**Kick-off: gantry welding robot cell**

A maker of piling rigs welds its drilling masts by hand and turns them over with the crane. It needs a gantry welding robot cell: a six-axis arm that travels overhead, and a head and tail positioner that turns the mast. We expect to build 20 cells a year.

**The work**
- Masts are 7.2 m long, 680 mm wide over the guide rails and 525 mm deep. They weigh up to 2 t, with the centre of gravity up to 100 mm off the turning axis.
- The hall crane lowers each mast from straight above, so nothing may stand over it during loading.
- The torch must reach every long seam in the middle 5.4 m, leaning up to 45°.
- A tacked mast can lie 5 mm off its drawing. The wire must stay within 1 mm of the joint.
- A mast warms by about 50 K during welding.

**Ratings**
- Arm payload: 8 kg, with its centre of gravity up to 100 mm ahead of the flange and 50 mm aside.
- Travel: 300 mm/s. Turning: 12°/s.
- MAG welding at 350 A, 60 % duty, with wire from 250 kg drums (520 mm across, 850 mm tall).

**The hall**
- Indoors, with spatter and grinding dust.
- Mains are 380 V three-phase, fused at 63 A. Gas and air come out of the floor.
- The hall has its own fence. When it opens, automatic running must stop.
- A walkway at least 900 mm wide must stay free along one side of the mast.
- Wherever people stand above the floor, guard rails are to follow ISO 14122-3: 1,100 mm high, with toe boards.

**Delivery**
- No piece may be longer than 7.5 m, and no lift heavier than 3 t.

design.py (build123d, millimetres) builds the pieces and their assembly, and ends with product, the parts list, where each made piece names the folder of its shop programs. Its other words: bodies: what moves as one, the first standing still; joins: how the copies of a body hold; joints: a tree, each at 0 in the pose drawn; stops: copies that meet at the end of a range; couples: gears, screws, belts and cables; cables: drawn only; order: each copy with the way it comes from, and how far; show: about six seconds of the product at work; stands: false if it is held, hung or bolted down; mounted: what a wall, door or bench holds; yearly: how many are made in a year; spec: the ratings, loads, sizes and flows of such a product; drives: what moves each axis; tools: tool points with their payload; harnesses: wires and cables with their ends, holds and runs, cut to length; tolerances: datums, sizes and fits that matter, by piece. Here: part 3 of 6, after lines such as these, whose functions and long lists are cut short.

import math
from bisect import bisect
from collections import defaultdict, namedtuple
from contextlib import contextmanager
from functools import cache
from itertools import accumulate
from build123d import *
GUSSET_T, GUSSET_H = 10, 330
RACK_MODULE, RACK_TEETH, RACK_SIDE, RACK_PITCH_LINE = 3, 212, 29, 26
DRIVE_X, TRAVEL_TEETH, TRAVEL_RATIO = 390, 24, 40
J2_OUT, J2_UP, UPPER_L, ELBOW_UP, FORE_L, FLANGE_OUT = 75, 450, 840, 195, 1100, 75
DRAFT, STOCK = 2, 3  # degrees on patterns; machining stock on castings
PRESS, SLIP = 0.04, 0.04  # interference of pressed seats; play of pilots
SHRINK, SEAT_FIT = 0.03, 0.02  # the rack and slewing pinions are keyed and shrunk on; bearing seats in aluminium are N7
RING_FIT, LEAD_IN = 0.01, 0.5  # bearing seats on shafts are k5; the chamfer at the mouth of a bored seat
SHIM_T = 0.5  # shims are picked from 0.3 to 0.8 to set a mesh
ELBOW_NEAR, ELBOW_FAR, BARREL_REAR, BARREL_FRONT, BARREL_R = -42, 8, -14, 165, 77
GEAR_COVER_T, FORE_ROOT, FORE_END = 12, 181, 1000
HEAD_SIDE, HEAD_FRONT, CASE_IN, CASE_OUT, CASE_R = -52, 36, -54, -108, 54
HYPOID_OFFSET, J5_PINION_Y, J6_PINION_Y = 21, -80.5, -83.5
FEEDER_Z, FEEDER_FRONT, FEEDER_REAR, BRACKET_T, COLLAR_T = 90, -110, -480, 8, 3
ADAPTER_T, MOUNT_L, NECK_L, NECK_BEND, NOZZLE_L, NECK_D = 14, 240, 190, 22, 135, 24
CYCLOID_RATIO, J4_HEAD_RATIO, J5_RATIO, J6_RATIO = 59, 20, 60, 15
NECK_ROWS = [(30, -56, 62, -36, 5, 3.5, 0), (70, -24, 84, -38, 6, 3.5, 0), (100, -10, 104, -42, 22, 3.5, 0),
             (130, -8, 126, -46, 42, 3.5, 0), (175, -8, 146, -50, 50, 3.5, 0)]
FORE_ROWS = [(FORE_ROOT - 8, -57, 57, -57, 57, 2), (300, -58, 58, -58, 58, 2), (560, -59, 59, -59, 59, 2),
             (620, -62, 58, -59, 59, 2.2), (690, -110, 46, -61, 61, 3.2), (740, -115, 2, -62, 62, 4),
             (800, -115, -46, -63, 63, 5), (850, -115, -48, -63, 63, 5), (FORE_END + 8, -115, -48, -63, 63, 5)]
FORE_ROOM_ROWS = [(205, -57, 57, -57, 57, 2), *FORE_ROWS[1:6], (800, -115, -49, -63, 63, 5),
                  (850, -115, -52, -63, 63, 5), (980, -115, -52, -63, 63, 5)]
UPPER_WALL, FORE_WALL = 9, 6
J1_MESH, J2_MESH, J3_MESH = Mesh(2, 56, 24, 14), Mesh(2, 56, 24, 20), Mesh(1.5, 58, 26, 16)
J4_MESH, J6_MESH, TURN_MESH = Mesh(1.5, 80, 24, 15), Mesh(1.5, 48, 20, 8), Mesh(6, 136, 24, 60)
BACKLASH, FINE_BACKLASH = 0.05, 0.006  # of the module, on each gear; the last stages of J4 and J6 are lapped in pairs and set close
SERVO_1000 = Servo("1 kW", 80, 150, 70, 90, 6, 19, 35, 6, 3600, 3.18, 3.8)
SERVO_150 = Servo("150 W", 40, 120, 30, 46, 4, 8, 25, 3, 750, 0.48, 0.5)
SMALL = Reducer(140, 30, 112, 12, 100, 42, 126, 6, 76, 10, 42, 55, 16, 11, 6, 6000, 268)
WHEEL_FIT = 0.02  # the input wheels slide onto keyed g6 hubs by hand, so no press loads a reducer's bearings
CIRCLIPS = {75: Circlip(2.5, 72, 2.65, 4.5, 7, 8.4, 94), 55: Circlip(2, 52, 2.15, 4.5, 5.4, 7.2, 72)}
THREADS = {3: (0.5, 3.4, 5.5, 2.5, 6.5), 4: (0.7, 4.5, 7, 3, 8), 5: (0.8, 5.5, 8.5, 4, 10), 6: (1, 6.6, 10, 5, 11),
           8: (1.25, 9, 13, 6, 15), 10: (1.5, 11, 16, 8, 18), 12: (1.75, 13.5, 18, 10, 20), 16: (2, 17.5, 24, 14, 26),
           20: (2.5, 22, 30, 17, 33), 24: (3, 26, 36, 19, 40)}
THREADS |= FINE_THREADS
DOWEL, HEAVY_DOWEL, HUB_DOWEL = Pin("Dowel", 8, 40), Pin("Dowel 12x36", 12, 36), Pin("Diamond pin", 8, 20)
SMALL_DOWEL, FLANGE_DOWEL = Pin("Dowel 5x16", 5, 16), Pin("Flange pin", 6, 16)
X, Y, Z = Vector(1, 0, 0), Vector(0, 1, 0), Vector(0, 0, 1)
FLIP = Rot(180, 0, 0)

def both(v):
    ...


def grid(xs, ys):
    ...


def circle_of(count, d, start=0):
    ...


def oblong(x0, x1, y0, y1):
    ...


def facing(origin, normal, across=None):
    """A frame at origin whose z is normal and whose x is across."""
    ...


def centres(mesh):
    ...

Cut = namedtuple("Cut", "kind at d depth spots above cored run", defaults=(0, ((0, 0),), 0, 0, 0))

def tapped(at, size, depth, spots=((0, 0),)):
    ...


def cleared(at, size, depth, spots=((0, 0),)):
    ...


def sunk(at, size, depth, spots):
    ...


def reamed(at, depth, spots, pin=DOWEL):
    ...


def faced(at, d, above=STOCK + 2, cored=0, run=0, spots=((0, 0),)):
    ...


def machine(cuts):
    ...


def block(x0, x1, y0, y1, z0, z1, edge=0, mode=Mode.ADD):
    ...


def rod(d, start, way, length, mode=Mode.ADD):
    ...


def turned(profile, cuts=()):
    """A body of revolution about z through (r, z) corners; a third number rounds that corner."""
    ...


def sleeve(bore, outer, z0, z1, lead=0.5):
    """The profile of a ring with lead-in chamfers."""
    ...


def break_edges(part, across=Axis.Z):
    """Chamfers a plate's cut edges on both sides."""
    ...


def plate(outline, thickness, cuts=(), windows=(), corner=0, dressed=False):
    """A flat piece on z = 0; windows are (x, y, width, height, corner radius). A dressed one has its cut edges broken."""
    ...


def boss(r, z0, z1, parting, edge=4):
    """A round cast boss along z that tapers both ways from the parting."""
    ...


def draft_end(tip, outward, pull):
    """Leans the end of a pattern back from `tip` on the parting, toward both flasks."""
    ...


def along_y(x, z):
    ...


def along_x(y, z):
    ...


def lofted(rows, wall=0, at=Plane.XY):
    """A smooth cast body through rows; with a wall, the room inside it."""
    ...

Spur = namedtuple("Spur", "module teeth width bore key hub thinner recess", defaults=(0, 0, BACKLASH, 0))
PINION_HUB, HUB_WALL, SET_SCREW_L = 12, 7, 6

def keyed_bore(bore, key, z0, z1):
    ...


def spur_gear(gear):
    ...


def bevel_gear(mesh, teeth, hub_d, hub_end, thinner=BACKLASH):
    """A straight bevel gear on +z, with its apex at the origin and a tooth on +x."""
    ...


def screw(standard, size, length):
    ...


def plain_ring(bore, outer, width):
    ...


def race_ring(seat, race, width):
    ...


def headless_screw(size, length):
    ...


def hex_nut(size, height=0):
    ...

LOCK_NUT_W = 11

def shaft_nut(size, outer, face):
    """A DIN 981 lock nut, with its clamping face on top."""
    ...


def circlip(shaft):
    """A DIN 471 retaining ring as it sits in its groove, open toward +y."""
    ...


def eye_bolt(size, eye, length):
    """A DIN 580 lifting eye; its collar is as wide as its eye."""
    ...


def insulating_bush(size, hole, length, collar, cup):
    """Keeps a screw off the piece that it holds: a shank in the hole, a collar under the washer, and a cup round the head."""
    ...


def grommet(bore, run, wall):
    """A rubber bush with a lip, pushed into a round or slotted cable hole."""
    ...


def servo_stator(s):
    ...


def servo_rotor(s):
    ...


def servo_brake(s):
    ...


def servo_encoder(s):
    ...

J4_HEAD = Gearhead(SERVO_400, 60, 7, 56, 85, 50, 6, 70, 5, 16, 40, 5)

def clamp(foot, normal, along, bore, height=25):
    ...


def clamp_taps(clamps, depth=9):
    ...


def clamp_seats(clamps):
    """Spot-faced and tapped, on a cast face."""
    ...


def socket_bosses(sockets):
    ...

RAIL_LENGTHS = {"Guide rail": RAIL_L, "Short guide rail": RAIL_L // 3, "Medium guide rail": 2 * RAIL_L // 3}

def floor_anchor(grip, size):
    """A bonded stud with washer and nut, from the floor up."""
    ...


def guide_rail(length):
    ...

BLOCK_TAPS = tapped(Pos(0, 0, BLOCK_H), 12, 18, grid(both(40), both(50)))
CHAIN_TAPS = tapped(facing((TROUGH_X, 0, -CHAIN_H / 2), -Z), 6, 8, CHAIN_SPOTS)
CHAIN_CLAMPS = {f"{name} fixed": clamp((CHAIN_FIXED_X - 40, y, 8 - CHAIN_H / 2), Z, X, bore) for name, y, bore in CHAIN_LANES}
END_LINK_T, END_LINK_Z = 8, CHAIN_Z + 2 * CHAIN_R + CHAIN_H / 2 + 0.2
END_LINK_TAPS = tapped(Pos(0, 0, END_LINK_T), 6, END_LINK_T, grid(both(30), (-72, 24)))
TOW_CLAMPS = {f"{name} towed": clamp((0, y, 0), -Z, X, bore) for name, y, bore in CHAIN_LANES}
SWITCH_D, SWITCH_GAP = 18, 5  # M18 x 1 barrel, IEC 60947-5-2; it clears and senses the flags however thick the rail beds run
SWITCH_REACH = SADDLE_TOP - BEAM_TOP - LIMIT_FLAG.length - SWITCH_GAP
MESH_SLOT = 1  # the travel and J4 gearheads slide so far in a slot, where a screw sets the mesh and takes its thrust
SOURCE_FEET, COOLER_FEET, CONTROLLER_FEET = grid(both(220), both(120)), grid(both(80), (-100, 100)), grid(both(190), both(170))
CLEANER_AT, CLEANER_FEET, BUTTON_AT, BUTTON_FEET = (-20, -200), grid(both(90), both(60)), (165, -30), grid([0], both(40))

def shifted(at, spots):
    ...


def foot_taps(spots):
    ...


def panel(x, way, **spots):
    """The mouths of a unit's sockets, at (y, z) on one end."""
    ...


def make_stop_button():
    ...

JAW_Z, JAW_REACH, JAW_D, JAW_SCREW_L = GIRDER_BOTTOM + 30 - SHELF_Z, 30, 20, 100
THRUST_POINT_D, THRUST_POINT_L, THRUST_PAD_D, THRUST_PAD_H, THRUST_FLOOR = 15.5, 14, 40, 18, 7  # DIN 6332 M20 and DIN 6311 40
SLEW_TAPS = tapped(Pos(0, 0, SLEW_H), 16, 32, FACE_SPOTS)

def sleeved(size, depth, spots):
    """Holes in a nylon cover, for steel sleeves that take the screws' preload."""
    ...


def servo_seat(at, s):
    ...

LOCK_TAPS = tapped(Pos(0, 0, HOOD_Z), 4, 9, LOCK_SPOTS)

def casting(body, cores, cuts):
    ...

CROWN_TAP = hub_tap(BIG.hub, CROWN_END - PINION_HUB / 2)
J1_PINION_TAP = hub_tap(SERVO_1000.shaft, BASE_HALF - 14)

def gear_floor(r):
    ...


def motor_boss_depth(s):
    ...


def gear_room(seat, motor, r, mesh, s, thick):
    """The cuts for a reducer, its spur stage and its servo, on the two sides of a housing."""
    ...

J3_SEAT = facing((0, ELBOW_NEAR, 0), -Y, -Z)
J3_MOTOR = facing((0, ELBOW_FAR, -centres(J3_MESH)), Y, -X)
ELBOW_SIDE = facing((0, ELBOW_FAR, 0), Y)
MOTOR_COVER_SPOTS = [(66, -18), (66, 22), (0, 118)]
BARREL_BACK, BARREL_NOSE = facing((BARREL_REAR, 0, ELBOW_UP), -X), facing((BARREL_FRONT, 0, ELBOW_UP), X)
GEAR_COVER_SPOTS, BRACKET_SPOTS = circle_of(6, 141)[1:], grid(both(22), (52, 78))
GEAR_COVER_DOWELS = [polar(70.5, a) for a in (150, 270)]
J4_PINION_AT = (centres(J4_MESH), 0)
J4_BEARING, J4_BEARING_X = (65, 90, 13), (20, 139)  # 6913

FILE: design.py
ELBOW_CLAMPS = {"elbow": clamp((-20, ELBOW_FAR, 62), Y, Z - 0.3 * X, 16, 52), "elbow sensor": clamp((70, -37, 85), -Y, Z + 0.3 * X, 8)}
J3_GREASE = tapped(ELBOW_SIDE, 8, ELBOW_FAR - ELBOW_NEAR - gear_floor(SMALL), grid(both(28), [-28]))
ELBOW_HOUSING_CUTS = [
    *clamp_seats(ELBOW_CLAMPS), J3_GREASE,
    *gear_room(J3_SEAT, J3_MOTOR, SMALL, J3_MESH, SERVO_1000, ELBOW_FAR - ELBOW_NEAR),
    faced(facing((0, ELBOW_FAR, -25), Y, Z), 166, run=50, above=8), tapped(ELBOW_SIDE, 4, 10, MOTOR_COVER_SPOTS),
    faced(BARREL_BACK * Pos(15, 0), 194, above=8, run=30), Cut("pocket", BARREL_BACK, 128, 30, cored=70), Cut("pocket", BARREL_BACK, 44, 30, [J4_PINION_AT]),
    Cut("seat", BARREL_BACK * Pos(0, 0, -30), J4_BEARING[1] - SEAT_FIT, J4_BEARING_X[0] + J4_BEARING[2] - BARREL_REAR - 30, cored=70), tapped(BARREL_BACK, 5, 12, GEAR_COVER_SPOTS),
    reamed(BARREL_BACK, SMALL_DOWEL.length / 2, GEAR_COVER_DOWELS, SMALL_DOWEL),
    faced(BARREL_NOSE, 130, above=8, cored=70), Cut("seat", BARREL_NOSE, J4_BEARING[1] - SEAT_FIT, BARREL_FRONT - J4_BEARING_X[1], cored=70)]


@cache
def elbow_housing_body():
    rear, front = BARREL_REAR - 6.5, BARREL_FRONT + 5
    with BuildPart() as part:
        with BuildSketch(Plane.YZ.offset(rear - 2)):  # round the J4 pinion
            with Locations((centres(J4_MESH) / 2 + 25, ELBOW_UP)):
                SlotCenterToCenter(centres(J4_MESH) - 50, 84)
        extrude(amount=55)
        draft_end((29, 0, 0), X, Y)
        add(along_x(0, ELBOW_UP) * turned([(0, rear - 2), (BARREL_R, rear - 2), (BARREL_R, 50, 120), (66, 140, 60), (58, front + 2), (0, front + 2)]))
        draft_end((rear, 0, 0), -X, Y)
        draft_end((front, 0, 0), X, Y)
        add(lofted(NECK_ROWS, at=Plane.ZX))
        add(along_y(0, 0) * boss(80, ELBOW_NEAR - STOCK, ELBOW_FAR + STOCK, 0))
        add(along_y(0, -centres(J3_MESH)) * boss(64, ELBOW_FAR - motor_boss_depth(SERVO_1000), ELBOW_FAR + STOCK - 0.5, 0))
    return part.part


@cache
def elbow_housing_cores():
    with BuildPart() as room:
        rod(80, (BARREL_REAR - 45, 0, ELBOW_UP), X, BARREL_FRONT - BARREL_REAR + 90)
        block(38, 96, -30, 12, 98, 175, 12)
        add(along_x(0, ELBOW_UP) * turned([(0, 42), (64, 42, 10), (55, 130, 10), (0, 130)]))
    return [room.part, J3_SEAT * turned([(0, STOCK - gear_floor(SMALL)), (45, STOCK - gear_floor(SMALL), 4), (43, 30), (0, 30)])]


@cache
def make_elbow_housing():
    return casting(elbow_housing_body(), elbow_housing_cores(), ELBOW_HOUSING_CUTS)


@cache
def make_motor_cover():
    with BuildPart() as part:
        block(-78, 58, -60, 111, -20, 160, 16)
        block(-75, 55, -57, 108, -17, 157, 13, Mode.SUBTRACT)
        block(-90, 70, -36, 130, 0, 170, mode=Mode.INTERSECT)
        with BuildSketch():
            with Locations(*MOTOR_COVER_SPOTS):
                RectangleRounded(19, 19, 4)
        extrude(amount=4)
        machine([sleeved(4, 4, MOTOR_COVER_SPOTS), Cut("pocket", facing((-78, 36, 65), -X), 8, 4, grid(both(25), both(38)))])
    return part.part


J3_WHEEL = Spur(J3_MESH.module, J3_MESH.wheel, J3_MESH.width, SMALL.hub, SMALL.key, recess=SMALL.gear - SMALL.seat)
J3_PINION = Spur(J3_MESH.module, J3_MESH.pinion, J3_MESH.width + 2, SERVO_1000.shaft, SERVO_1000.key, PINION_HUB)
J4_KEY, J4_KEY_L, J4_KEY_SUNK = 6, 14, 3.5  # DIN 6885 A, small for the thin spindle; the wheel's press fit keeps it free of play
J4_WHEEL = Spur(J4_MESH.module, J4_MESH.wheel, J4_MESH.width, 62, J4_KEY, thinner=FINE_BACKLASH)
J4_PINION = Spur(J4_MESH.module, J4_MESH.pinion, J4_MESH.width + 2, J4_HEAD.shaft, J4_HEAD.key, PINION_HUB, FINE_BACKLASH)


@cache
def make_j3_wheel():
    return spur_gear(J3_WHEEL)


@cache
def make_j3_pinion():
    return spur_gear(J3_PINION)


@cache
def make_j4_wheel():
    return spur_gear(J4_WHEEL)


@cache
def make_j4_pinion():
    return spur_gear(J4_PINION)


J4_SEAT_R = (J4_BEARING[0] + RING_FIT) / 2
FORE_SPOTS = circle_of(12, 100, 15)
J4_WHEEL_X, J4_RELIEF = -1, [(28.5, -3.5), (28.5, 0.5)]  # the nut's face overhangs the thread's relief
J4_SPINDLE = [(25, -26), (28.4, -26), (29, -24.5), (29, -12), (30, -11), (30, -3.5), *J4_RELIEF, (30.5, 0.5), (31.02, 1.5), (31.02, 14.5), (32, 14.5), (J4_SEAT_R, 15.5), (J4_SEAT_R, 152),
              (36.9, 152), (37.5, 153.5), (37.5, 167), (55.5, 167), (56, 167.5), (56, FORE_ROOT), (32 - SLIP / 2, FORE_ROOT), (32 - SLIP / 2, 183.5), (31.4, 184),
              (25, 184), (24, 183), (24, -25)]
J4_KEY_SEAT = Cut("pocket", facing((J4_WHEEL.bore / 2, 0, J4_WHEEL_X + J4_MESH.width / 2), X, Z), J4_KEY, J4_KEY_SUNK, above=0.5, run=J4_KEY_L - J4_KEY)
J4_SPINDLE_CUTS = [cleared(Pos(0, 0, FORE_ROOT), 5, 14, FORE_SPOTS), sunk(facing((0, 0, 167), -Z), 5, 6.5, FORE_SPOTS), J4_KEY_SEAT]
J4_SPACER = sleeve(65.2, 72, 0, J4_BEARING_X[0] - J4_WHEEL_X - J4_MESH.width, 0.3)


@cache
def make_j4_spindle():
    return turned(J4_SPINDLE, J4_SPINDLE_CUTS)


@cache
def make_j4_key():
    with BuildPart() as part:
        with BuildSketch():
            SlotOverall(J4_KEY_L, J4_KEY)
        extrude(amount=J4_KEY)
    return part.part


@cache
def make_j4_spacer():
    return turned(J4_SPACER)


COVER_FACE = Pos(0, 0, GEAR_COVER_T)
J4_GREASE = tapped(COVER_FACE, 8, GEAR_COVER_T, grid([-45], both(22)))
J4_PUSH_TAP = tapped(facing((centres(J4_MESH) + 42, 0, GEAR_COVER_T - 4), X), 4, 42 - J4_HEAD.pilot / 2)
GEAR_COVER_CUTS = [J4_GREASE, Cut("seat", COVER_FACE, 72, 8, cored=60), Cut("pocket", COVER_FACE, J4_HEAD.pilot, GEAR_COVER_T, [J4_PINION_AT], cored=44, run=MESH_SLOT),
                   J4_PUSH_TAP, reamed(COVER_FACE, GEAR_COVER_T, GEAR_COVER_DOWELS, SMALL_DOWEL),
                   tapped(COVER_FACE * Pos(*J4_PINION_AT), J4_HEAD.screw, GEAR_COVER_T, circle_of(4, J4_HEAD.circle, 45)),
                   cleared(COVER_FACE, 5, GEAR_COVER_T, GEAR_COVER_SPOTS), sunk(COVER_FACE, 5, 6, GEAR_COVER_SPOTS), tapped(COVER_FACE, 6, GEAR_COVER_T, BRACKET_SPOTS)]


@cache
def make_gear_cover():
    with BuildPart() as part:
        with BuildSketch():
            Circle(BARREL_R)
            with Locations((centres(J4_MESH) / 2, 0)):
                SlotCenterToCenter(centres(J4_MESH), 84)
            with Locations((0, 55)):
                RectangleRounded(76, 70, 8)
            Circle(30, mode=Mode.SUBTRACT)
        extrude(amount=GEAR_COVER_T)
        machine(GEAR_COVER_CUTS)
    return part.part


BRACKET_X, BRACKET_TOP, BRACKET_END, BRACKET_W, BRACKET_R = BARREL_REAR - GEAR_COVER_T, 154, -400, 84, 12
FEEDER_FEET, FEEDER_HOLE, BRACKET_Z = grid((-370, -190), both(26)), 12, FEEDER_Z - COLLAR_T
FEEDER_BRACKET_CUTS = [cleared(BARREL_BACK * Pos(0, 0, GEAR_COVER_T + BRACKET_T), 6, BRACKET_T, BRACKET_SPOTS), Cut("drill", Pos(0, 0, BRACKET_Z), FEEDER_HOLE, BRACKET_T, FEEDER_FEET)]

@cache
def make_feeder_bracket():
    x, z = BRACKET_X - BRACKET_T, BRACKET_Z - BRACKET_T
    with BuildPart() as part:
        with BuildSketch(Plane.XZ) as sketch:
            Polygon((BRACKET_END, z), (BRACKET_X, z), (BRACKET_X, BRACKET_TOP), (x, BRACKET_TOP), (x, BRACKET_Z), (BRACKET_END, BRACKET_Z), align=None)
            fillet(sketch.vertices().sort_by_distance((BRACKET_X, z, 0))[0], BRACKET_R + BRACKET_T)
            fillet(sketch.vertices().sort_by_distance((x, BRACKET_Z, 0))[0], BRACKET_R)
        extrude(amount=BRACKET_W / 2, both=True)
        break_edges(part, Axis.Y)
        machine(FEEDER_BRACKET_CUTS)
    return part.part


FEEDER_TAPS = tapped(facing((0, 0, FEEDER_Z), -Z), 8, 18, FEEDER_FEET)
FEEDER_SOCKETS = panel(FEEDER_REAR - 10, -X, plus=(-18, 114), gas=(-48, 114), control=(12, 114), flow=(-48, 145), back=(-18, 145))


@cache
def make_wire_feeder():
    with BuildPart() as part:
        block(FEEDER_REAR, -160, -72, 35, FEEDER_Z, 222, 8)
        block(-165, FEEDER_FRONT, -55, 30, FEEDER_Z + 12, 216, 5)  # drive rolls' housing
        for z in (135, 180):
            rod(36, (-135, -54, z), -Y, 12)
        rod(30, (FEEDER_REAR + 1, 0, ELBOW_UP), -X, 26)  # wire inlet
        rod(18, (FEEDER_REAR, 0, ELBOW_UP), -X, 60)
        for x in (-250, -440):
            rod(14, (x, -50, 221), Z, 22)  # lid screws
        socket_bosses(FEEDER_SOCKETS)
        machine([FEEDER_TAPS])
    return part.part


# ---------------------------------------------------------------- Arm: forearm and wrist

FORE_BACK, FORE_NOSE = facing((FORE_ROOT, 0, 0), -X), facing((FORE_END, 0, 0), X)
WRIST_SPOTS, WRIST_DOWELS = grid((-92, -71), both(55)), grid([-81.5], both(55))
FORE_PAD = facing((530, 60, 0), Y)  # the casting is gated here
LID_AT, LID_W, LID_RUN, LID_T = facing((852, -116.5, 0), -Y), 92, 160, 2
LID_SPOTS = grid((-LID_RUN / 2, 0, LID_RUN / 2), both(38))
FORE_CLAMPS = {"forearm": clamp((745, -100, 0), Y, X, 11), "forearm sensor": clamp((900, -81.5, -63), -Z, X, 8)}
FOREARM_CUTS = [faced(FORE_BACK, 124, above=8, cored=40), Cut("seat", FORE_BACK, 64, 4, cored=40), tapped(FORE_BACK, 5, 15, FORE_SPOTS),
                faced(FORE_NOSE * Pos(-81.5, 0) * Rot(0, 0, 90), 92, above=8, run=64), tapped(FORE_NOSE, 5, 13, WRIST_SPOTS),
                reamed(FORE_NOSE, SMALL_DOWEL.length / 2, WRIST_DOWELS, SMALL_DOWEL),
                faced(LID_AT, LID_W + 10, run=LID_RUN), tapped(LID_AT, 4, 12, LID_SPOTS), faced(FORE_PAD, 40, above=6)]


@cache
def forearm_body():
    with BuildPart() as part:
        add(lofted(FORE_ROWS))
        rod(30, FORE_PAD.position - Y * 6, Y, 10)
        with BuildSketch(Plane(LID_AT).offset(-12)):
            SlotCenterToCenter(LID_RUN, LID_W + 2)
        extrude(amount=16)
        draft_end(LID_AT.position - Y * STOCK, -Y, Z)
        draft_end(FORE_PAD.position + Y * STOCK, Y, Z)
        draft_end((FORE_ROOT - 5, 0, 0), -X, Z)
        draft_end((FORE_END + 5, 0, 0), X, Z)
    return part.part


@cache
def forearm_cores():
    with BuildPart() as room:
        add(lofted(FORE_ROOM_ROWS, FORE_WALL))
        rod(50, (FORE_ROOT - 45, 0, 0), X, 80)
        rod(20, FORE_CLAMPS["forearm"].at.position, -Y, 12, Mode.SUBTRACT)
        block(885, FORE_END + 45, -105, -58.5, -43, 43, 2)  # the wrist's servos pass here
        block(690, 790, -26, 75, -30, 30, 14)  # the torch cable leaves here
        with BuildSketch(Plane(LID_AT).offset(-16)):
            SlotCenterToCenter(80, 54)  # a hand reaches the servos' plugs here
        extrude(amount=45)
    return [room.part]


@cache
def make_forearm():
    return casting(forearm_body(), forearm_cores(), FOREARM_CUTS + clamp_taps(FORE_CLAMPS))


FOREARM_LID_CUTS = [cleared(Pos(0, 0, LID_T), 4, LID_T, LID_SPOTS)]


@cache
def make_forearm_lid():
    with BuildPart() as part:
        with BuildSketch():
            SlotCenterToCenter(LID_RUN, LID_W)
        extrude(amount=LID_T)
        machine(FOREARM_LID_CUTS)
    return part.part


CASE_REAR, CASE_FLANGE = FORE_END - FORE_L, 14
CASE_INNER, CASE_OUTER = facing((0, CASE_IN, 0), Y), facing((0, CASE_OUT, 0), -Y)
ROLLER_W, ROLLER_D, ROLLER_OUTER_SPOTS, ROLLER_INNER_SPOTS = 15, 95, circle_of(8, 83, 3), circle_of(8, 45, 22.5)  # crossed roller ring 35 x 95 x 15
ROLLER_AT = facing((0, HEAD_SIDE - ROLLER_W, 0), Y)
WRIST_COVER_SPOTS = circle_of(6, 90)
WRIST_MOTORS = {"J5": facing((CASE_REAR, J5_PINION_Y, HYPOID_OFFSET), -X), "J6": facing((CASE_REAR, J6_PINION_Y, -HYPOID_OFFSET), -X)}
NEEDLE_BORE, CUP_OVERSIZE = 16, 0.05  # a drawn cup comes oversize, and its bore squeezes it to size
# Each hypoid pinion runs in an HK1210, and in two 7001 face to face on its collar, which a threaded sleeve preloads
THRUST_BEARING, THRUST_Z, NEEDLE, NEEDLE_Z = (12, 28, 8), (30, 41), (12.02, NEEDLE_BORE + CUP_OVERSIZE, 10), 54
THRUST_END, SLEEVE_D, SLEEVE_Z = THRUST_Z[1] + THRUST_BEARING[2], 30, (11, 21)
THRUST_SLEEVE = [(7, SLEEVE_Z[0]), (14.3, SLEEVE_Z[0]), (SLEEVE_D / 2, SLEEVE_Z[0] + 0.7), (SLEEVE_D / 2, SLEEVE_Z[1]), (13.8, SLEEVE_Z[1] + 1.2),
                 (13.8, THRUST_Z[0] - 0.3), (13.5, THRUST_Z[0]), (11.5, THRUST_Z[0]), (11.5, THRUST_Z[0] - 2), (7, THRUST_Z[0] - 2)]
THRUST_SLEEVE_CUTS = [Cut("drill", facing((0, 0, SLEEVE_Z[0]), -Z), 3, 5, circle_of(2, 21))]  # for a pin key


def pinion_way(at):
    return [*servo_seat(at, SERVO_150), tapped(at, SLEEVE_D, SLEEVE_Z[1] + 3), Cut("seat", at, THRUST_BEARING[1], THRUST_END), Cut("sink", at * Pos(0, 0, -THRUST_END), 23, 3),
            Cut("ream", at * Pos(0, 0, -THRUST_END - 3), NEEDLE_BORE, NEEDLE_Z + NEEDLE[2] - THRUST_END - 3), Cut("drill", at * Pos(0, 0, -THRUST_END - 3), 13, 26)]


WRIST_CASE_CUTS = [Cut("seat", CASE_INNER, ROLLER_D, CASE_IN - HEAD_SIDE + ROLLER_W), Cut("pocket", ROLLER_AT, 74, HEAD_SIDE - ROLLER_W - CASE_OUT + 1),
                   tapped(ROLLER_AT, 4, 8, ROLLER_OUTER_SPOTS), tapped(CASE_OUTER, 4, 10, WRIST_COVER_SPOTS),
                   cleared(facing((CASE_REAR, 0, 0), -X), 5, CASE_FLANGE, WRIST_SPOTS), reamed(facing((CASE_REAR, 0, 0), -X), CASE_FLANGE, WRIST_DOWELS, SMALL_DOWEL),
                   *[cut for at in WRIST_MOTORS.values() for cut in pinion_way(at)]]


def wrist_case_outline():
    with BuildSketch(Plane.XZ.offset(-CASE_IN)) as sketch:
        Circle(CASE_R)
        Polygon(*oblong(CASE_REAR, 0, -40, 40), align=None)
        Polygon(*oblong(CASE_REAR, CASE_REAR + CASE_FLANGE, -62, 62), align=None)
        fillet([v for v in sketch.vertices() if abs(abs(v.Y) - 40) < 0.01 and v.X > CASE_REAR + 1], 10)
    return sketch.sketch


@cache
def make_wrist_case():
    with BuildPart() as part:
        extrude(wrist_case_outline(), amount=CASE_IN - CASE_OUT)
        machine(WRIST_CASE_CUTS)
    return part.part


WRIST_COVER = [(0, -2), (36.4, -2), (36.9, -1.5), (36.9, 0), (CASE_R - 1, 0), (CASE_R - 1, 5), (CASE_R - 3, 8), (0, 8)]
WRIST_COVER_CUTS = [cleared(Pos(0, 0, 8), 4, 8, WRIST_COVER_SPOTS), sunk(Pos(0, 0, 8), 4, 4, WRIST_COVER_SPOTS)]


@cache
def make_wrist_cover():
    return turned(WRIST_COVER, WRIST_COVER_CUTS)


@cache
def make_roller_outer_ring():
    top = Pos(0, 0, ROLLER_W)
    return turned([(30.05, 0), (ROLLER_D / 2, 0), (ROLLER_D / 2, ROLLER_W), (30.05, ROLLER_W), (30.05, 11), (33.55, 7.5), (30.05, 4)],
                  [cleared(top, 4, ROLLER_W, ROLLER_OUTER_SPOTS), sunk(top, 4, 5, ROLLER_OUTER_SPOTS)])


@cache
def make_roller_inner_ring():
    return turned([(17.5, 0), (30, 0), (30, 4), (33.5, 7.5), (30, 11), (30, ROLLER_W), (17.5, ROLLER_W)], [cleared(Pos(0, 0, ROLLER_W), 4, ROLLER_W, ROLLER_INNER_SPOTS)])


# The J6 cross shaft, along J5 from the roller ring's face. Its two 6900 are pressed on the shaft and slide into their H6 seats; the
# hypoid wheel slides onto two flats, and a nut clamps it with the shim, the inner rings and their spacer
CROSS_BEARING, CROSS_BEARING_Z, CROSS_FLATS, CROSS_WHEEL_END, CROSS_THREAD_L = (10, 22, 6), (-28, 1), 8, 30, 7
CROSS_ZERO, THIN_NUT_H = ROLLER_W - HEAD_SIDE, 4
CROSS_SPACER_L = CROSS_BEARING_Z[1] - CROSS_BEARING_Z[0] - CROSS_BEARING[2]


def flatted(d, across, z0, z1, mode=Mode.ADD):
    """A round with two flats, along z."""
    add(Solid.make_cylinder(d / 2, z1 - z0, Plane.XY.offset(z0)) & Solid.make_box(across, 2 * d, z1 - z0, Plane((-across / 2, -d, z0))), mode=mode)


@cache
def make_j5_hypoid_wheel():
    """Its hub centres in the roller ring and the wrist head, and carries the two bearings of the J6 cross shaft."""
    top, hub, seat = Pos(0, 0, 7), 17.5 - SLIP / 2, CROSS_BEARING[1] / 2
    (near, far), width = CROSS_BEARING_Z, CROSS_BEARING[2]
    return turned([(seat, near), (hub - LEAD_IN, near), (hub, near + LEAD_IN), (hub, SHIM_T), (29, SHIM_T), (29, 1), (35, 1), (35, 8.5), (29, 8.5), (29, 7),
                   (seat, 7), (seat, far), (9.5, far), (9.5, near + width), (seat, near + width)],
                  [cleared(top, 4, 7, ROLLER_INNER_SPOTS), sunk(top, 4, 4, ROLLER_INNER_SPOTS)])


@cache
def make_j5_shim():
    return turned(oblong(17.7, 29, 0, SHIM_T), [cleared(Pos(0, 0, SHIM_T), 4, SHIM_T, ROLLER_INNER_SPOTS)])


@cache
def make_j6_hypoid_wheel():
    with BuildPart() as part:
        add(turned([(0, 7 + SHIM_T), (6.5, 7 + SHIM_T), (6.5, 8.5), (10, 8.5), (10, 24), (29, 24), (29, 21.5), (35, 21.5), (35, CROSS_WHEEL_END), (0, CROSS_WHEEL_END)]))
        flatted(CROSS_BEARING[0], CROSS_FLATS + WHEEL_FIT, 0, CROSS_WHEEL_END, Mode.SUBTRACT)
    return part.part


@cache
def hypoid_pinion():
    seat, (rear, front) = (THRUST_BEARING[0] + RING_FIT) / 2, THRUST_Z
    collar = rear + THRUST_BEARING[2]
    with BuildPart() as part:
        add(turned([(0, 5), (5.9, 5), (5.9, rear - 1), (seat, rear), (seat, collar), (7.8, collar), (7.8, front), (seat, front), (seat, THRUST_END), (6, THRUST_END + 1),
                    (6, 66), (4.99, 68), (4.99, 82), (0, 82)]))
        keyed_bore(SERVO_150.shaft + SLIP / 2, 0, 0, SERVO_150.reach + 0.5)
        block(0, seat, *both(SERVO_150.key / 2), 0, SERVO_150.reach + 0.5, mode=Mode.SUBTRACT)
    return part.part


@cache
def make_thrust_sleeve():
    return turned(THRUST_SLEEVE, THRUST_SLEEVE_CUTS)


@cache
def make_j6_bevel_shaft():
    head, shoulder, end = (CROSS_ZERO + z for z in (CROSS_BEARING_Z[0], CROSS_BEARING_Z[1] + CROSS_BEARING[2], CROSS_WHEEL_END))
    with BuildPart() as part:
        add(bevel_gear(J6_MESH, J6_MESH.pinion, 13, head, FINE_BACKLASH))
        rod(CROSS_BEARING[0] + RING_FIT, (0, 0, head), Z, shoulder - head)
        flatted(CROSS_BEARING[0] - WHEEL_FIT / 2, CROSS_FLATS, shoulder, end - 1)
        add(turned([(0, end - 1), (3.2, end - 1), (3.2, end), (4, end + 0.8), (4, end + CROSS_THREAD_L - 0.8), (3.2, end + CROSS_THREAD_L), (0, end + CROSS_THREAD_L)]))  # M8
    return part.part


J6_BEARING, J6_BEARING_X, J6_WHEEL_X = (50, 80, 13), 43, 31  # crossed roller ring RB5013


@cache
def make_j6_bevel_wheel():
    with BuildPart() as part:
        add(bevel_gear(J6_MESH, J6_MESH.wheel, 54, J6_WHEEL_X, FINE_BACKLASH))
        keyed_bore(46, 0, 0, 60)
    return part.part


HEAD_FACE, HEAD_BOSS = facing((HEAD_FRONT, 0, 0), X), facing((0, HEAD_SIDE, 0), -Y)
HEAD_FLOOR = HEAD_FACE * Pos(0, 0, -27)
J6_CAP_SPOTS = circle_of(6, 89, 30)
WRIST_HEAD_CUTS = [faced(HEAD_FACE, 108, above=6), Cut("seat", HEAD_FACE, 76, 27), Cut("seat", HEAD_FLOOR, 52, 4), Cut("pocket", HEAD_FLOOR, 46, 8),
                   tapped(HEAD_FACE, 4, 9, J6_CAP_SPOTS), faced(HEAD_BOSS, 62), Cut("seat", HEAD_BOSS, 35, 24.5), tapped(HEAD_BOSS, 4, 9, ROLLER_INNER_SPOTS)]


@cache
def wrist_head_body():
    with BuildPart() as part:
        with BuildPart(mode=Mode.PRIVATE) as hub:
            rod(56, (0, HEAD_SIDE - 6, 0), Y, 40)
            draft_end((0, HEAD_SIDE - STOCK, 0), -Y, Z)
            draft_end((0, -22, 0), Y, Z)
        add(along_x(0, 0) * turned([(0, 1), (50, 1, 9), (50, HEAD_FRONT + 6), (0, HEAD_FRONT + 6)]))
        draft_end((2.5, 0, 0), -X, Z)
        draft_end((HEAD_FRONT + 4, 0, 0), X, Z)
        add(hub.part)
    return part.part


@cache
def make_wrist_head():
    return casting(wrist_head_body(), [], WRIST_HEAD_CUTS)


J6_SEAT_R, J6_BEARING_END = (J6_BEARING[1] - SEAT_FIT) / 2, J6_BEARING_X + J6_BEARING[2]
J6_HOUSING = [(36, 33), (37.5, 33), (38 - SLIP / 2, 33.5), (38 - SLIP / 2, HEAD_FRONT + SHIM_T), (50, HEAD_FRONT + SHIM_T), (50, 53), (40.5, 53), (J6_SEAT_R, 52.5),
              (J6_SEAT_R, J6_BEARING_X), (36, J6_BEARING_X)]
J6_HOUSING_CUTS = [cleared(Pos(0, 0, 53), 4, 17, J6_CAP_SPOTS)]
# The retainer centres on the outer ring and clamps it, 0.2 clear of the housing
J6_RETAINER = [(40.5, 53.2), (50, 53.2), (50, 63.5), (49.5, 64), (33, 64), (32.5, 63.5), (32.5, 58), (30, 58), (30, 57), (36, 57), (36, J6_BEARING_END),
               (40 + SLIP / 2, J6_BEARING_END), (40 + SLIP / 2, 53.7)]
J6_RETAINER_CUTS = [cleared(Pos(0, 0, 64), 4, 11, J6_CAP_SPOTS), sunk(Pos(0, 0, 64), 4, 5, J6_CAP_SPOTS)]
FLANGE_SPOTS, FLANGE_PIN, TORCH_PIN = circle_of(4, 63, 45), [(31.5, 0)], [(-31.5, 0)]  # ISO 9409-1-63-4-M6
J6_SHAFT_R, J6_RELIEF = (J6_BEARING[0] + RING_FIT) / 2, [(23.8, 40.5), (23.8, 43.5)]
TOOL_FLANGE = [(21.2, 4.5), (22, 4.5), (22.5, 5.2), (22.5, 9.5), (23.03, 10.5), (23.03, J6_WHEEL_X), (24.2, J6_WHEEL_X), (25, J6_WHEEL_X + 0.8), (25, 40.5), *J6_RELIEF,
               (J6_SHAFT_R, 43.5), (J6_SHAFT_R, J6_BEARING_END), (27.2, J6_BEARING_END), (27.5, 57), (27.5, 66), (39.5, 66), (40, 66.5), (40, FLANGE_OUT - 0.5),
               (39.5, FLANGE_OUT), (20.5, FLANGE_OUT), (20, FLANGE_OUT - 0.5), (20, 7)]
TOOL_FLANGE_CUTS = [tapped(Pos(0, 0, FLANGE_OUT), 6, 9, FLANGE_SPOTS), Cut("ream", Pos(0, 0, FLANGE_OUT), 6, 9, FLANGE_PIN)]
# A spigot and a blind pin on each side hand the flange's place on to the torch; no metal joins the two
TORCH_SPIGOT, TORCH_HOLE, TORCH_FLOOR = 4, 9, 8
TORCH_INSULATOR = [(17, -TORCH_SPIGOT), (19.4, -TORCH_SPIGOT), (19.97, 0.5 - TORCH_SPIGOT), (19.97, 0), (40, 0), (40, ADAPTER_T - 0.5), (39.5, ADAPTER_T),
                   (19.97, ADAPTER_T), (19.97, ADAPTER_T + TORCH_SPIGOT - 0.5), (19.4, ADAPTER_T + TORCH_SPIGOT), (17, ADAPTER_T + TORCH_SPIGOT)]
TORCH_INSULATOR_CUTS = [cleared(Pos(0, 0, ADAPTER_T), 6, ADAPTER_T, FLANGE_SPOTS), Cut("drill", facing((0, 0, 0), -Z), 6.1, 8.5, FLANGE_PIN),
                        Cut("drill", Pos(0, 0, ADAPTER_T), 6.1, 8.5, TORCH_PIN)]


@cache
def make_j6_retainer():
    return turned(J6_RETAINER, J6_RETAINER_CUTS)


@cache
def make_j6_shim():
    return turned(oblong(38.3, 49.7, 0, SHIM_T), [cleared(Pos(0, 0, SHIM_T), 4, SHIM_T, J6_CAP_SPOTS)])


@cache
def make_j6_housing():
    return turned(J6_HOUSING, J6_HOUSING_CUTS)


@cache
def make_tool_flange():
    return turned(TOOL_FLANGE, TOOL_FLANGE_CUTS)


@cache
def make_torch_insulator():
    return turned(TORCH_INSULATOR, TORCH_INSULATOR_CUTS)


TORCH_POCKET = 106


@cache
def make_torch_mount():
    return turned([(0, TORCH_SPIGOT + 1), (20, TORCH_SPIGOT + 1), (20, 0), (41, 0), (41, 50), (37, 54), (36, 95), (33, 98), (25, MOUNT_L, 5),
                   (NECK_D / 2, MOUNT_L), (NECK_D / 2, MOUNT_L - 25), (0, MOUNT_L - 25)],
                  [Cut("sink", Pos(0, 0, TORCH_FLOOR), 16, 0, FLANGE_SPOTS, above=TORCH_POCKET), Cut("sink", Pos(0, 0, TORCH_FLOOR), 11, 0, FLANGE_SPOTS, above=MOUNT_L),
                   Cut("drill", Pos(0, 0, TORCH_FLOOR), TORCH_HOLE, TORCH_FLOOR, FLANGE_SPOTS), reamed(facing((0, 0, 0), -Z), FLANGE_DOWEL.length / 2, TORCH_PIN, FLANGE_DOWEL)])


NOZZLE_AT = Pos(0, 0, NECK_L) * Rot(-NECK_BEND, 0, 0)


@cache
def make_torch_neck():
    with BuildPart() as part:
        with BuildLine():
            FilletPolyline((0, 0, -22), (0, 0, NECK_L), (NOZZLE_AT * Pos(0, 0, 60)).position, radius=120)
        with BuildSketch(Plane.XY.offset(-22)):
            Circle(NECK_D / 2)
        sweep()
        rod(36, (0, 0, 0), Z, 24)
    return part.part


@cache
def make_gas_nozzle():
    end = NOZZLE_L - 12
    return turned([(0, 60), (14, 60), (14, end - 22), (10, end), (8, end), (8, end - 25), (3, end - 25), (3, end), (0.6, end + 2), (0.6, NOZZLE_L), (0, NOZZLE_L)])


SENSOR_CLAMP_Z, SENSOR_CLAMP_T, SENSOR_CLAMP_HALF, SENSOR_PLATE_T = 44, 12, 22, 6
SENSOR_AT = Pos(0, -98, 152) * Rot(-16, 0, 0)  # high enough to lead the torch along a fillet
SENSOR_TAPS = tapped(facing((SENSOR_CLAMP_HALF, 0, 0), X), 5, 12, grid([0], (-75, -35)))
SENSOR_ARM_SPOTS = grid((-48, -28), [SENSOR_CLAMP_T / 2])
CLAMP_CAP_FACE, CLAMP_CAP_SPOTS = facing((0, 17, SENSOR_CLAMP_T / 2), Y), grid(both(16.5), [0])
SENSOR_CLAMP_CUTS = [tapped(facing((SENSOR_CLAMP_HALF, 0, 0), X), 5, 12, SENSOR_ARM_SPOTS), tapped(CLAMP_CAP_FACE * Pos(0, 0, -17.5), 4, 10, CLAMP_CAP_SPOTS)]
CLAMP_CAP_CUTS = [cleared(CLAMP_CAP_FACE, 4, 17, CLAMP_CAP_SPOTS)]
SENSOR_SPOTS = [tuple((SENSOR_AT * Pos(0, y, z)).position)[1:] for y, z in SENSOR_TAPS.spots]
SENSOR_PLATE_CUTS = [cleared(Pos(0, 0, SENSOR_PLATE_T), 5, SENSOR_PLATE_T, shifted((0, SENSOR_CLAMP_Z), SENSOR_ARM_SPOTS) + SENSOR_SPOTS)]


def neck_clamp(y0, y1, cuts):
    with BuildPart() as part:
        with BuildSketch():
            Polygon(*oblong(*both(SENSOR_CLAMP_HALF), y0, y1), align=None)
            Circle(NECK_D / 2, mode=Mode.SUBTRACT)
        extrude(amount=SENSOR_CLAMP_T)
        machine(cuts)
    return part.part


@cache
def make_sensor_clamp():
    return neck_clamp(-58, -0.5, SENSOR_CLAMP_CUTS)


@cache
def make_clamp_cap():
    return neck_clamp(0.5, 17, CLAMP_CAP_CUTS)


@cache
def make_sensor_plate():
    return plate([(-18, 38), (-18, 66), (-90, 134), (-118, 134), (-136, 70), (-70, 38)], SENSOR_PLATE_T, SENSOR_PLATE_CUTS, corner=6)


@cache
def make_seam_sensor():
    with BuildPart() as part:
        block(-28, SENSOR_CLAMP_HALF, -40, 40, -95, 70, 5)
        block(-24, 16, -30, 36, 69, 125, 4)  # camera and laser
        block(-28, SENSOR_CLAMP_HALF, 35, 38, 60, 140)  # spatter shield
        for y in both(14):
            rod(18, (-4, y, 126), -Z, 4, Mode.SUBTRACT)
        rod(16, (-4, -15, -94), -Z, 11)
        machine([SENSOR_TAPS])
    return part.part


# ---------------------------------------------------------------- Parts list

PIECES, STANDARD, PLACES, BODIES, JOINS, STEPS = {}, {}, defaultdict(list), defaultdict(list, frame=[]), [], [[]]
S355, S235, A356, AL6061 = "structural steel S355", "mild steel S235", "aluminium A356", "aluminium 6061-T6"
GREY, YELLOW, DARK, BLACK = "#667182 paint", "#f2c018 paint", "#45464c paint", "#1c1c1e paint"


def made(material, finish, *names):
    for name in names:
        PIECES[name] = {"folder": name.lower().replace(" ", "_"), "material": material, "finish": finish}


def thread(male, d, start, end, pitch=None):
    return {"male": male, "d": d, "pitch": pitch or THREADS[d][0], "from": list(start), "to": list(end)}


def tap_threads(taps):
    return [thread(False, c.d, point(c.at, x, y, 0), point(c.at, x, y, -c.depth)) for c in taps for x, y in c.spots]


def bought(name, text, finish="steel", material="steel", taps=(), threads=(), **more):
    PIECES[name] = {"bought": text, "finish": finish, "material": material, **more}
    if taps or threads:
        PIECES[name]["threads"] = [*tap_threads(taps), *threads]


def catalogue(name, shape, *sizes):
    """Says which shared shape a standard part has."""
    STANDARD[name] = lambda: shape(*sizes)
    return name


def point(at, x=0, y=0, z=0):
    return [round(v, 3) for v in (at * Pos(x, y, z)).position]


def heading(at, way=Z):
    return [round(v, 6) + 0.0 for v in ((at * Pos(way)).position - at.position).normalized()]


made(S355, GREY, "Column tube", "Middle tube", "Column foot", "End head", "Middle head", "Column gusset", "Short gusset", "Long gusset", "Beam seat", "Seat gusset",
     "Beam top", "Beam bottom", "Beam web", "Beam rib", "Diaphragm", "Beam end", "End stop", "Saddle", "Cantilever", "Cantilever foot", "Cantilever cover", "Arm pad",
     "Stock sole", "Stock front", "Stock side", "Stock top", "Stock back", "Side gusset", "Front gusset",
     "Lifting pad", "Cradle back", "Cradle shelf", "Cradle rib", "Cradle front", "Jaw post", "Stop block", "Side stop", "Push block")
made(S355, "#8d8b8e paint", "Cheek", "Cheek foot", "Cheek cap", "Clamp post", "Clamp bar")
made(S355, GREY, "Rail seat", "Rack seat", "End rack seat")
made(S355, "steel", "Faceplate", "Packer", "Pressure strip")  # bare, as the weld current crosses them
made(S235, GREY, "Limit flag", "Trough arm", "Chain trough", "Long bearer", "Short bearer", "Bay edge", "Bay joist", "Deck edge", "Deck joist", "Deck plate",
     "Controller joist", "Controller deck", "Wide hoop", "Middle hoop", "Narrow hoop", "Railing post", "Wide bar", "Middle bar", "Narrow bar", "Cleaner post", "Cleaner shelf",
     "Tow post", "Tow plate", "Stock hatch", "Balancer pad", "Drum chock", "Bay toe board", "Step toe board", "Drum toe board", "Controller toe board")
made(S355, DARK, "Feeder bracket")
made("case-hardening steel 16MnCr5", "steel", "J2 wheel", "J2 pinion", "J3 wheel", "J3 pinion", "J4 wheel", "J4 pinion")
made("alloy steel 42CrMo4", "blackened steel", "J4 spindle", "Tool flange")
made("steel C45", "steel", "J1 cable tube", "J2 cable tube", "J3 cable tube", "J4 spacer", "Thrust sleeve")
made("steel C45", "blackened steel", "Shoulder ring", "Elbow ring")
made("steel DC01", "steel", "J5 shim", "J6 shim")
made("cast iron", DARK, "Arm base")
made("cast iron", YELLOW, "Turret")
made(A356, YELLOW, "Upper arm", "Elbow housing", "Forearm")
made(A356, DARK, "Wrist head")
made(A356, "#6b6a70 paint", "Battery box")
made("PA12", "#6b6a70 paint", "Dome cover")
made(AL6061, DARK, "Gear cover", "Wrist case", "Wrist cover", "J6 housing", "J6 retainer")
made(AL6061, YELLOW, "Forearm lid")
made(AL6061, "aluminium", "Sensor clamp", "Clamp cap", "Sensor plate")
made("PA12", YELLOW, "Shoulder cap", "Elbow cap", "Motor cover")
made("phenolic laminate", "black plastic", "Torch insulator")
made("FR4", "green plastic", "Encoder board")
J4_THREAD = thread(True, 60, (0, 0, -12), (0, 0, J4_RELIEF[0][1]), 2)
J6_THREAD = thread(True, 50, (0, 0, J6_WHEEL_X), (0, 0, J6_RELIEF[0][1]), 1.5)
SLEEVE_THREAD = thread(True, SLEEVE_D, (0, 0, SLEEVE_Z[0]), (0, 0, SLEEVE_Z[1]))
for threaded, planned in (("J4 spindle", [J4_THREAD]), ("Tool flange", [J6_THREAD]), ("Thrust sleeve", [SLEEVE_THREAD]),
                          ("Wrist case", tap_threads(cut for cut in WRIST_CASE_CUTS if cut.kind == "tap" and cut.d == SLEEVE_D))):
    PIECES[threaded]["threads"] = planned

for bed in ("Rail bed", "Rack bed", "Ring bed"):
    bought(bed, f"steel-filled epoxy levelling resin, for a {bed.lower()}", "#4b4f55 plastic", "epoxy resin")
GUIDE = "profile rail guide, size 45, with flanged blocks HGW45"
for rail, rail_length in RAIL_LENGTHS.items():
    bought(catalogue(rail, guide_rail, rail_length), GUIDE)
bought("Guide block", GUIDE, "blackened steel", taps=[BLOCK_TAPS], grams=2700)
for part_of_set in ("Rack", "End rack", "Travel pinion"):
    bought(part_of_set, f"hardened and ground rack and pinion set, module {RACK_MODULE}, {TRAVEL_TEETH} teeth")
bought("Buffer", "urethane buffer 80 x 80, M12", "#c9a227 plastic", "rubber", threads=[thread(True, 12, (0, 0, 0), (0, 0, -25))])
CHAIN = "energy chain 200 wide, R200"
bought("Energy chain", CHAIN, "black plastic", "PA6-GF30", taps=[CHAIN_TAPS, *clamp_taps(CHAIN_CLAMPS, 8)], grams=24000)
bought("Chain pin", CHAIN, "#e0b020 plastic", "PA6-GF30")
bought("Chain end link", "moving end bracket for the 200 wide chain", "black plastic", "PA6-GF30", taps=[END_LINK_TAPS, *clamp_taps(TOW_CLAMPS, END_LINK_T)])
bought("Floor duct", "steel floor duct 100 x 50, with lid", GREY)
bought("Tail duct", "steel floor duct 50 x 30, with lid", GREY)
bought("Operator desk", "operator desk, 380 V, with 63 A lockable isolator, 40 A and 25 A breakers, start, hold, reset, mode key, emergency stop and two-channel guard input",
       "#c4c0b0 paint", grams=38000)
bought(catalogue("Desk stop button", make_stop_button), PIECES["Operator desk"]["bought"], "red plastic", "PC", grams=40)
bought("Teach pendant", "teach pendant, 24 V, with emergency stop and three-position enabling switch", "#3a3c40 plastic", "ABS", grams=1200)
bought("Power source", "MAG welding power source, 500 A, 380 V three-phase, 23 kVA", "#cfcbbb paint", taps=[foot_taps(SOURCE_FEET)], grams=75000)
bought("Water cooler", "torch water cooler, 1.5 kW, with flow switch", "#e4e3dd paint", taps=[foot_taps(COOLER_FEET)], grams=22000)
bought("Controller", "robot controller, 380 V, 25 A breaker, heat exchanger, 8 servo amplifiers, two-channel stop unit with two contactors", "#c4c0b0 paint", taps=[foot_taps(CONTROLLER_FEET)], grams=120000)
bought("Wire drum", "drum of welding wire, 250 kg", "#dd9a68 paint", "card", grams=265000, prop=True)
bought("Drum hood", "drum hood 520 with conduit fitting", "#d8d6cc plastic", "HDPE", grams=1500)
bought("Spring balancer", "spring balancer, 1 to 3 kg", "#e8b050 paint", "aluminium", threads=[thread(True, 6, (0, 0, 0), (0, 0, 8))], grams=1100)
bought("Torch cleaner", "pneumatic torch cleaning station with reamer, spray and wire cutter", "#d5d9dc paint", taps=[foot_taps(CLEANER_FEET)], grams=14000)
STOP = "emergency stop button in a box, two channels"
bought("Stop box", STOP, DARK, taps=[foot_taps(BUTTON_FEET)], grams=1500)
bought("Stock stop box", STOP, YELLOW, "aluminium", grams=450)
bought("Stop button", STOP, "red plastic", "PC", grams=40)
bought("Limit switch", f"inductive limit switch M{SWITCH_D}, non-flush, range 12 mm, 24 V, with its lead",
       threads=[thread(True, SWITCH_D, (0, 0, 0), (0, 0, -SWITCH_REACH))], grams=80)
bought("Rack oiler", "automatic lubricator, 250 ml, with felt tip", "#e0e0d8 plastic", "PA6", threads=[thread(True, 12, (0, 0, 0), (0, 0, -20))], grams=450)
bought(catalogue("Grease plug", headless_screw, 8, 10), "socket plug M8, with sealing coat", "zinc steel", threads=[thread(True, 8, (0, 0, 0), (0, 0, -10))])
# J1, J2 and the encoders' 5 V lie on the 16 A contacts, J3 to J6 on the 10 A ones, brakes and encoder data on the signal ones, earth on the frame
INSERTS = "size 10B, modules of 8 x 16 A 400 V, 12 x 10 A 250 V and 25 signal contacts"
bought("Base socket", f"heavy-duty bulkhead socket, {INSERTS}", "#a9adb1 paint", "aluminium", taps=[LOCK_TAPS], grams=220)
bought("Base plug", f"heavy-duty hood plug, screw-locked, {INSERTS}", "#c4c7ca paint", "aluminium", grams=320)
bought("J1 crown wheel", "hardened bevel gear, module 2, 56 teeth", taps=[CROWN_TAP])
bought("J1 bevel pinion", "hardened bevel pinion, module 2, 24 teeth", taps=[J1_PINION_TAP])
bought("J6 bevel wheel", "hardened bevel gear, module 1.5, 48 teeth, lapped with its pinion")
bought("J6 bevel shaft", "hardened bevel pinion shaft, module 1.5, 20 teeth",
       threads=[thread(True, 8, *[(0, 0, CROSS_ZERO + CROSS_WHEEL_END + z) for z in (0, CROSS_THREAD_L)])])
for nut, code, fits, nut_sizes in (("Lock nut", "KMK12", J4_THREAD, (80, 73)), ("J6 lock nut", "KMK10", J6_THREAD, (70, 61))):
    bought(catalogue(nut, shaft_nut, fits["d"], *nut_sizes), f"shaft lock nut {code}, with locking insert",
           threads=[thread(False, fits["d"], (0, 0, 0), (0, 0, LOCK_NUT_W), fits["pitch"])])
for ring in ("outer", "inner"):
    bought(f"Roller {ring} ring", "sealed crossed roller bearing RU66, 35 x 95 x 15, ordered with plain holes in its inner ring")
for axis, ratio in (("J5", J5_RATIO), ("J6", J6_RATIO)):
    for half in (f"{axis} hypoid wheel", catalogue(f"{axis} hypoid pinion", hypoid_pinion)):
        bought(half, f"high-ratio hypoid reducer set, {ratio}:1")
bought("Wire feeder", "four-roll wire feeder, 24 V, with gas valve and wire end sensor", "#6c7078 paint", "aluminium", taps=[FEEDER_TAPS], grams=6000)
TORCH = "robot welding torch, 500 A, with collision switch and rotary power joint"
bought("Torch mount", TORCH, "#4a5260 paint", "aluminium", grams=1100)
bought("Torch neck", TORCH, "chrome", "brass", grams=450)
bought("Gas nozzle", TORCH, "copper", "copper", grams=110)
bought("Seam sensor", "laser seam tracking sensor, 24 V", "#8a8f96 paint", "aluminium", taps=[SENSOR_TAPS], grams=650)
SLEWING = "four-point slewing ring bearing, 1070 outside, internal gear module 6, 136 teeth, with lip seals, ordered with two 12 H7 pin holes"
bought("Slewing outer ring", SLEWING, GREY)
bought("Slewing gear ring", SLEWING, taps=[SLEW_TAPS])
bought("Turn pinion", "hardened pinion for the slewing ring, module 6, 24 teeth")
bought("Earth brush", "sprung weld current brush in its insulated holder, 500 A", "brass", "brass", grams=900)
bought("Girder", "drilling rig mast, tacked: the work", "#8a8684 paint", prop=True)
bought(catalogue("Needle bearing", plain_ring, *NEEDLE), "drawn cup needle bearing HK1210")
bought(HUB_DOWEL.name, "hardened diamond locating pin, 8 x 20")
bought("J4 key", f"parallel key DIN 6885 A {J4_KEY} x {J4_KEY} x {J4_KEY_L}")
bought(catalogue("Cross shaft shim", plain_ring, 10.1, 13, SHIM_T), "precision shim ring 10 x 13")
bought(catalogue("Cross shaft spacer", plain_ring, 10.1, 13, CROSS_SPACER_L), f"ground bearing spacer 10 x 13 x {CROSS_SPACER_L}")
PIECES[catalogue("Cross shaft nut, thread lock", hex_nut, 8, THIN_NUT_H)] = {"bought": "ISO4035 M8"}
for eye_size, eye_d, eye_shank in ((8, 20, 13), (16, 35, 27)):
    bought(catalogue(f"Eye bolt M{eye_size}", eye_bolt, eye_size, eye_d, eye_shank), f"eye bolt DIN 580 M{eye_size}", "zinc steel",
           threads=[thread(True, eye_size, (0, 0, 0), (0, 0, -eye_shank))])
bought(catalogue("Insulating cup M6", insulating_bush, 6, TORCH_HOLE, TORCH_FLOOR - 0.5, 15.8, 8), "insulating cup bush for M6", "#7a5a2e plastic", "phenolic laminate")
bought(catalogue("Insulating bush M8", insulating_bush, 8, FEEDER_HOLE, BRACKET_T / 2 - 0.2, 22, 0), "insulating shoulder bush for M8", "#7a5a2e plastic", "phenolic laminate")
PIECES[catalogue("Earth stud", screw, "ISO4762", 8, 12)] = {"bought": "ISO4762 M8x12"}
PIECES[catalogue("Splice nut", hex_nut, 16)] = {"bought": "ISO4032 M16"}
PIECES[catalogue("Jaw nut", hex_nut, JAW_D)] = {"bought": f"ISO4032 M{JAW_D}"}
bought("Thrust screw", f"grub screw with thrust point, DIN 6332 M{JAW_D}x{JAW_SCREW_L}, hexagon socket", "blackened steel",
       threads=[thread(True, JAW_D, (0, 0, JAW_SCREW_L), (0, 0, THRUST_POINT_L))])
bought("Thrust pad", f"thrust pad with spring ring, DIN 6311 S {THRUST_PAD_D}", "blackened steel")
WASHERS = {6: (6.4, 12, 1.6), 8: (8.4, 16, 1.6), 20: (21, 37, 3)}


# ---------------------------------------------------------------- Fitting: each call places copies and adds their step to the order

def copy_of(name, body, at):
    PLACES[name].append(at)
    BODIES[body].append(f"{name}-{len(PLACES[name])}")
    return BODIES[body][-1]

def fit(name, body, places, way=Z, travel=200, frame=None, then=None, **joins):
    """Puts copies on from `way` (in their own frame, or in `frame`) and from `then` beyond that, and joins each to the copies named under weld, press and so on."""
    copies, ways = [], defaultdict(list)
    for at in places if isinstance(places, list) else [places]:
        copies.append(copy_of(name, body, at))
        ways[tuple(heading(frame or at, way))].append(copies[-1])
    for side, put in ways.items():
        STEPS[-1].append({"put": put, **({"path": [[travel * v for v in side], list(then)]} if then else {"from": list(side), "travel": travel})})
    JOINS.extend([copy, other, kind] for kind, others in joins.items() for other in others for copy in copies)
    return copies


def fit_unit(parts, way, travel):
    """Puts on the (name, body, place) parts of one bought unit together."""
    copies = [copy_of(*part) for part in parts]
    STEPS[-1].append({"put": copies, "from": heading(parts[0][2], way), "travel": travel})
    return [[copy] for copy in copies]


def pour(name, at, onto):
    bed = copy_of(name, "frame", at)
    STEPS[-1].append({"put": [bed], "in_place": "poured"})
    JOINS.extend([bed, steel, "glue"] for steel in onto)


@contextmanager
def aside(name, frame, way, travel):
    """What is fitted inside is built aside, then put on as one."""
    STEPS.append([])
    yield
    steps = STEPS.pop()
    STEPS[-1] += [{"group": name, "steps": steps}, {"put": [f"@{name}"], "from": heading(frame, way), "travel": travel}]


def anchors(at, spots, grip, size=24):
    name = catalogue(f"Anchor bolt {grip}", floor_anchor, grip, size)
    bought(name, f"bonded anchor bolt M{size} with washer and nut, for a {grip} mm plate", "zinc steel", threads=[thread(True, size, (0, 0, grip), (0, 0, 0))])
    return [fit(name, "frame", at * Pos(x, y), Z, GUSSET_H + 50, then=Vector(heading(at, Vector(x, y))) * 500 if y == 0 else None)[0] for x, y in spots]


def jack_screws(at, spots):
    """Their tips stand on the floor, and level the plate before it is grouted and the anchors are tightened."""
    screws("frame", at * Pos(0, 0, 60), spots, 20, 60, "ISO4017", sunk_by=GUSSET_H)


def screws(body, at, spots, size, length, standard="ISO4762", sunk_by=0, then=None):
    """Cap screws go in with thread lock, which also seals the holes that open into a gear room."""
    name = catalogue(f"Cap screw M{size}x{length}, thread lock" if standard == "ISO4762" else f"Hex bolt M{size}x{length}", screw, standard, size, length)
    PIECES[name] = {"bought": f"{standard} M{size}x{length}"}
    return fit(name, body, [at * Pos(x, y) for x, y in spots], Z, length + sunk_by + 2, then=then)


def sleeved_screws(body, at, spots, size, grip, length):
    name = catalogue(f"Limiter sleeve M{size}", plain_ring, THREADS[size][1], size + 2, grip)
    bought(name, f"steel compression limiter for M{size}, {grip} long", "zinc steel")
    fit(name, body, [at * Pos(x, y) for x, y in spots], Z, 20)
    screws(body, at * Pos(0, 0, grip), spots, size, length)


def washers(body, at, spots, size, travel=20, then=None):
    """Gives the face that the screws' heads bear on."""
    name = catalogue(f"Washer M{size}", plain_ring, *WASHERS[size])
    PIECES[name] = {"bought": f"ISO7089 M{size}"}
    fit(name, body, [at * Pos(x, y) for x, y in spots], Z, travel, then=then)
    return at * Pos(0, 0, WASHERS[size][2])


def set_screw(body, frame, tap, length=SET_SCREW_L, reach=HUB_WALL):
    """Its tip bears so far below the mouth of the tapped hole."""
    name = catalogue(f"Set screw M{tap.d}x{length}, thread lock", headless_screw, tap.d, length)
    PIECES[name] = {"bought": f"ISO4026 M{tap.d}x{length}"}
    fit(name, body, frame * tap.at * Pos(0, 0, length - reach), Z, reach + 8)


def retaining_ring(body, at, size, shaft):
    """It is spread over the shaft's end, and comes to lie under the face at `at`."""
    name = catalogue(f"Retaining ring {size}", circlip, size)
    bought(name, f"retaining ring DIN 471 {size} x {CIRCLIPS[size].thick}", "blackened steel", "spring steel")
    fit(name, body, at * FLIP, Z, 20, snap=shaft)


def grease_plugs(body, frame, ports, sunk_by=0):
    fit("Grease plug", body, [frame * ports.at * Pos(x, y, -sunk_by) for x, y in ports.spots], Z, 20)


def cable_bush(body, at, seat, bore, wall, run=0):
    name = catalogue(f"Grommet {bore}", grommet, bore, run, wall)
    bought(name, f"push-in cable grommet, {bore + run} x {bore} clear", "black rubber", "rubber EPDM")
    fit(name, body, at, Z, 30, press=seat)


EARTHS = {}


def earth_stud(name, body, at):
    """A screw of its own for an earth lead, whose lug lies under the head and leaves along x."""
    EARTHS[name] = {"on": fit("Earth stud", body, at * Pos(0, 0, 2), Z, 20)[0], "by": "ring M8", "at": point(at), "out": heading(at, X), "row": heading(at)}


def dowels(body, at, spots, seat, pin=DOWEL):
    """Pins that stand half in each of two pieces that meet at `at`."""
    PIECES[catalogue(pin.name, turned, oblong(0, pin.d / 2, 0, pin.length))] = {"bought": f"ISO2338 {pin.d}x{pin.length}"}
    fit(pin.name, body, [at * Pos(x, y, -pin.length / 2) for x, y in spots], Z, 1.5 * pin.length, press=seat)


def bearing(number, sizes, at, way, housing, shaft, seat=(), kind="ball bearing", inner_share=0.32):
    """A bearing, pressed into its seat if it is given one; gives the inner ring, for the shaft."""
    bore, outer, width = sizes
    race = bore + inner_share * (outer - bore)
    rings = [catalogue(f"Bearing {number} outer ring", race_ring, outer, race + 0.1, width), catalogue(f"Bearing {number} inner ring", race_ring, bore, race, width)]
    for name in rings:
        stocked = bore < 20 and kind == "ball bearing"
        PIECES[name] = {"bought": f"BEARING {number}"} if stocked else {"bought": f"{kind} {number}, {bore} x {outer} x {width}", "finish": "steel", "material": "steel"}
    outside, inside = fit_unit([(rings[0], housing, at), (rings[1], shaft, at)], way, 60)
    JOINS.extend([*outside, copy, "press"] for copy in seat)
    return inside


def lip_seal(sizes, body, at, seat):
    name = catalogue("Lip seal {}x{}".format(*sizes), plain_ring, *sizes)
    bought(name, "radial lip seal {} x {} x {}".format(*sizes), "black rubber", "rubber NBR")
    fit(name, body, at * Pos(0, 0, -sizes[2]), Z, 60, press=seat)


def servo(s, at, shaft_at, fixed, turning):
    """A servo with its face at `at` and its shaft along +z; gives its rotor, brake and encoder."""
    text = f"AC servo motor {s.label}, 200 V, {s.torque} N m, {s.rpm} rpm, with {s.brake} N m brake and absolute encoder"
    parts = []
    for part, shape, share, finish in (("stator", servo_stator, 0.56, BLACK), ("rotor", servo_rotor, 0.22, "steel"),
                                       ("brake", servo_brake, 0.18, BLACK), ("encoder", servo_encoder, 0.04, BLACK)):
        name = catalogue(f"Servo {s.label} {part}", shape, s)
        bought(name, text, finish, grams=round(share * s.grams))
        parts.append((name, turning, shaft_at) if part == "rotor" else (name, fixed, at))
    return fit_unit(parts, -Z, s.reach + 10)[1:]
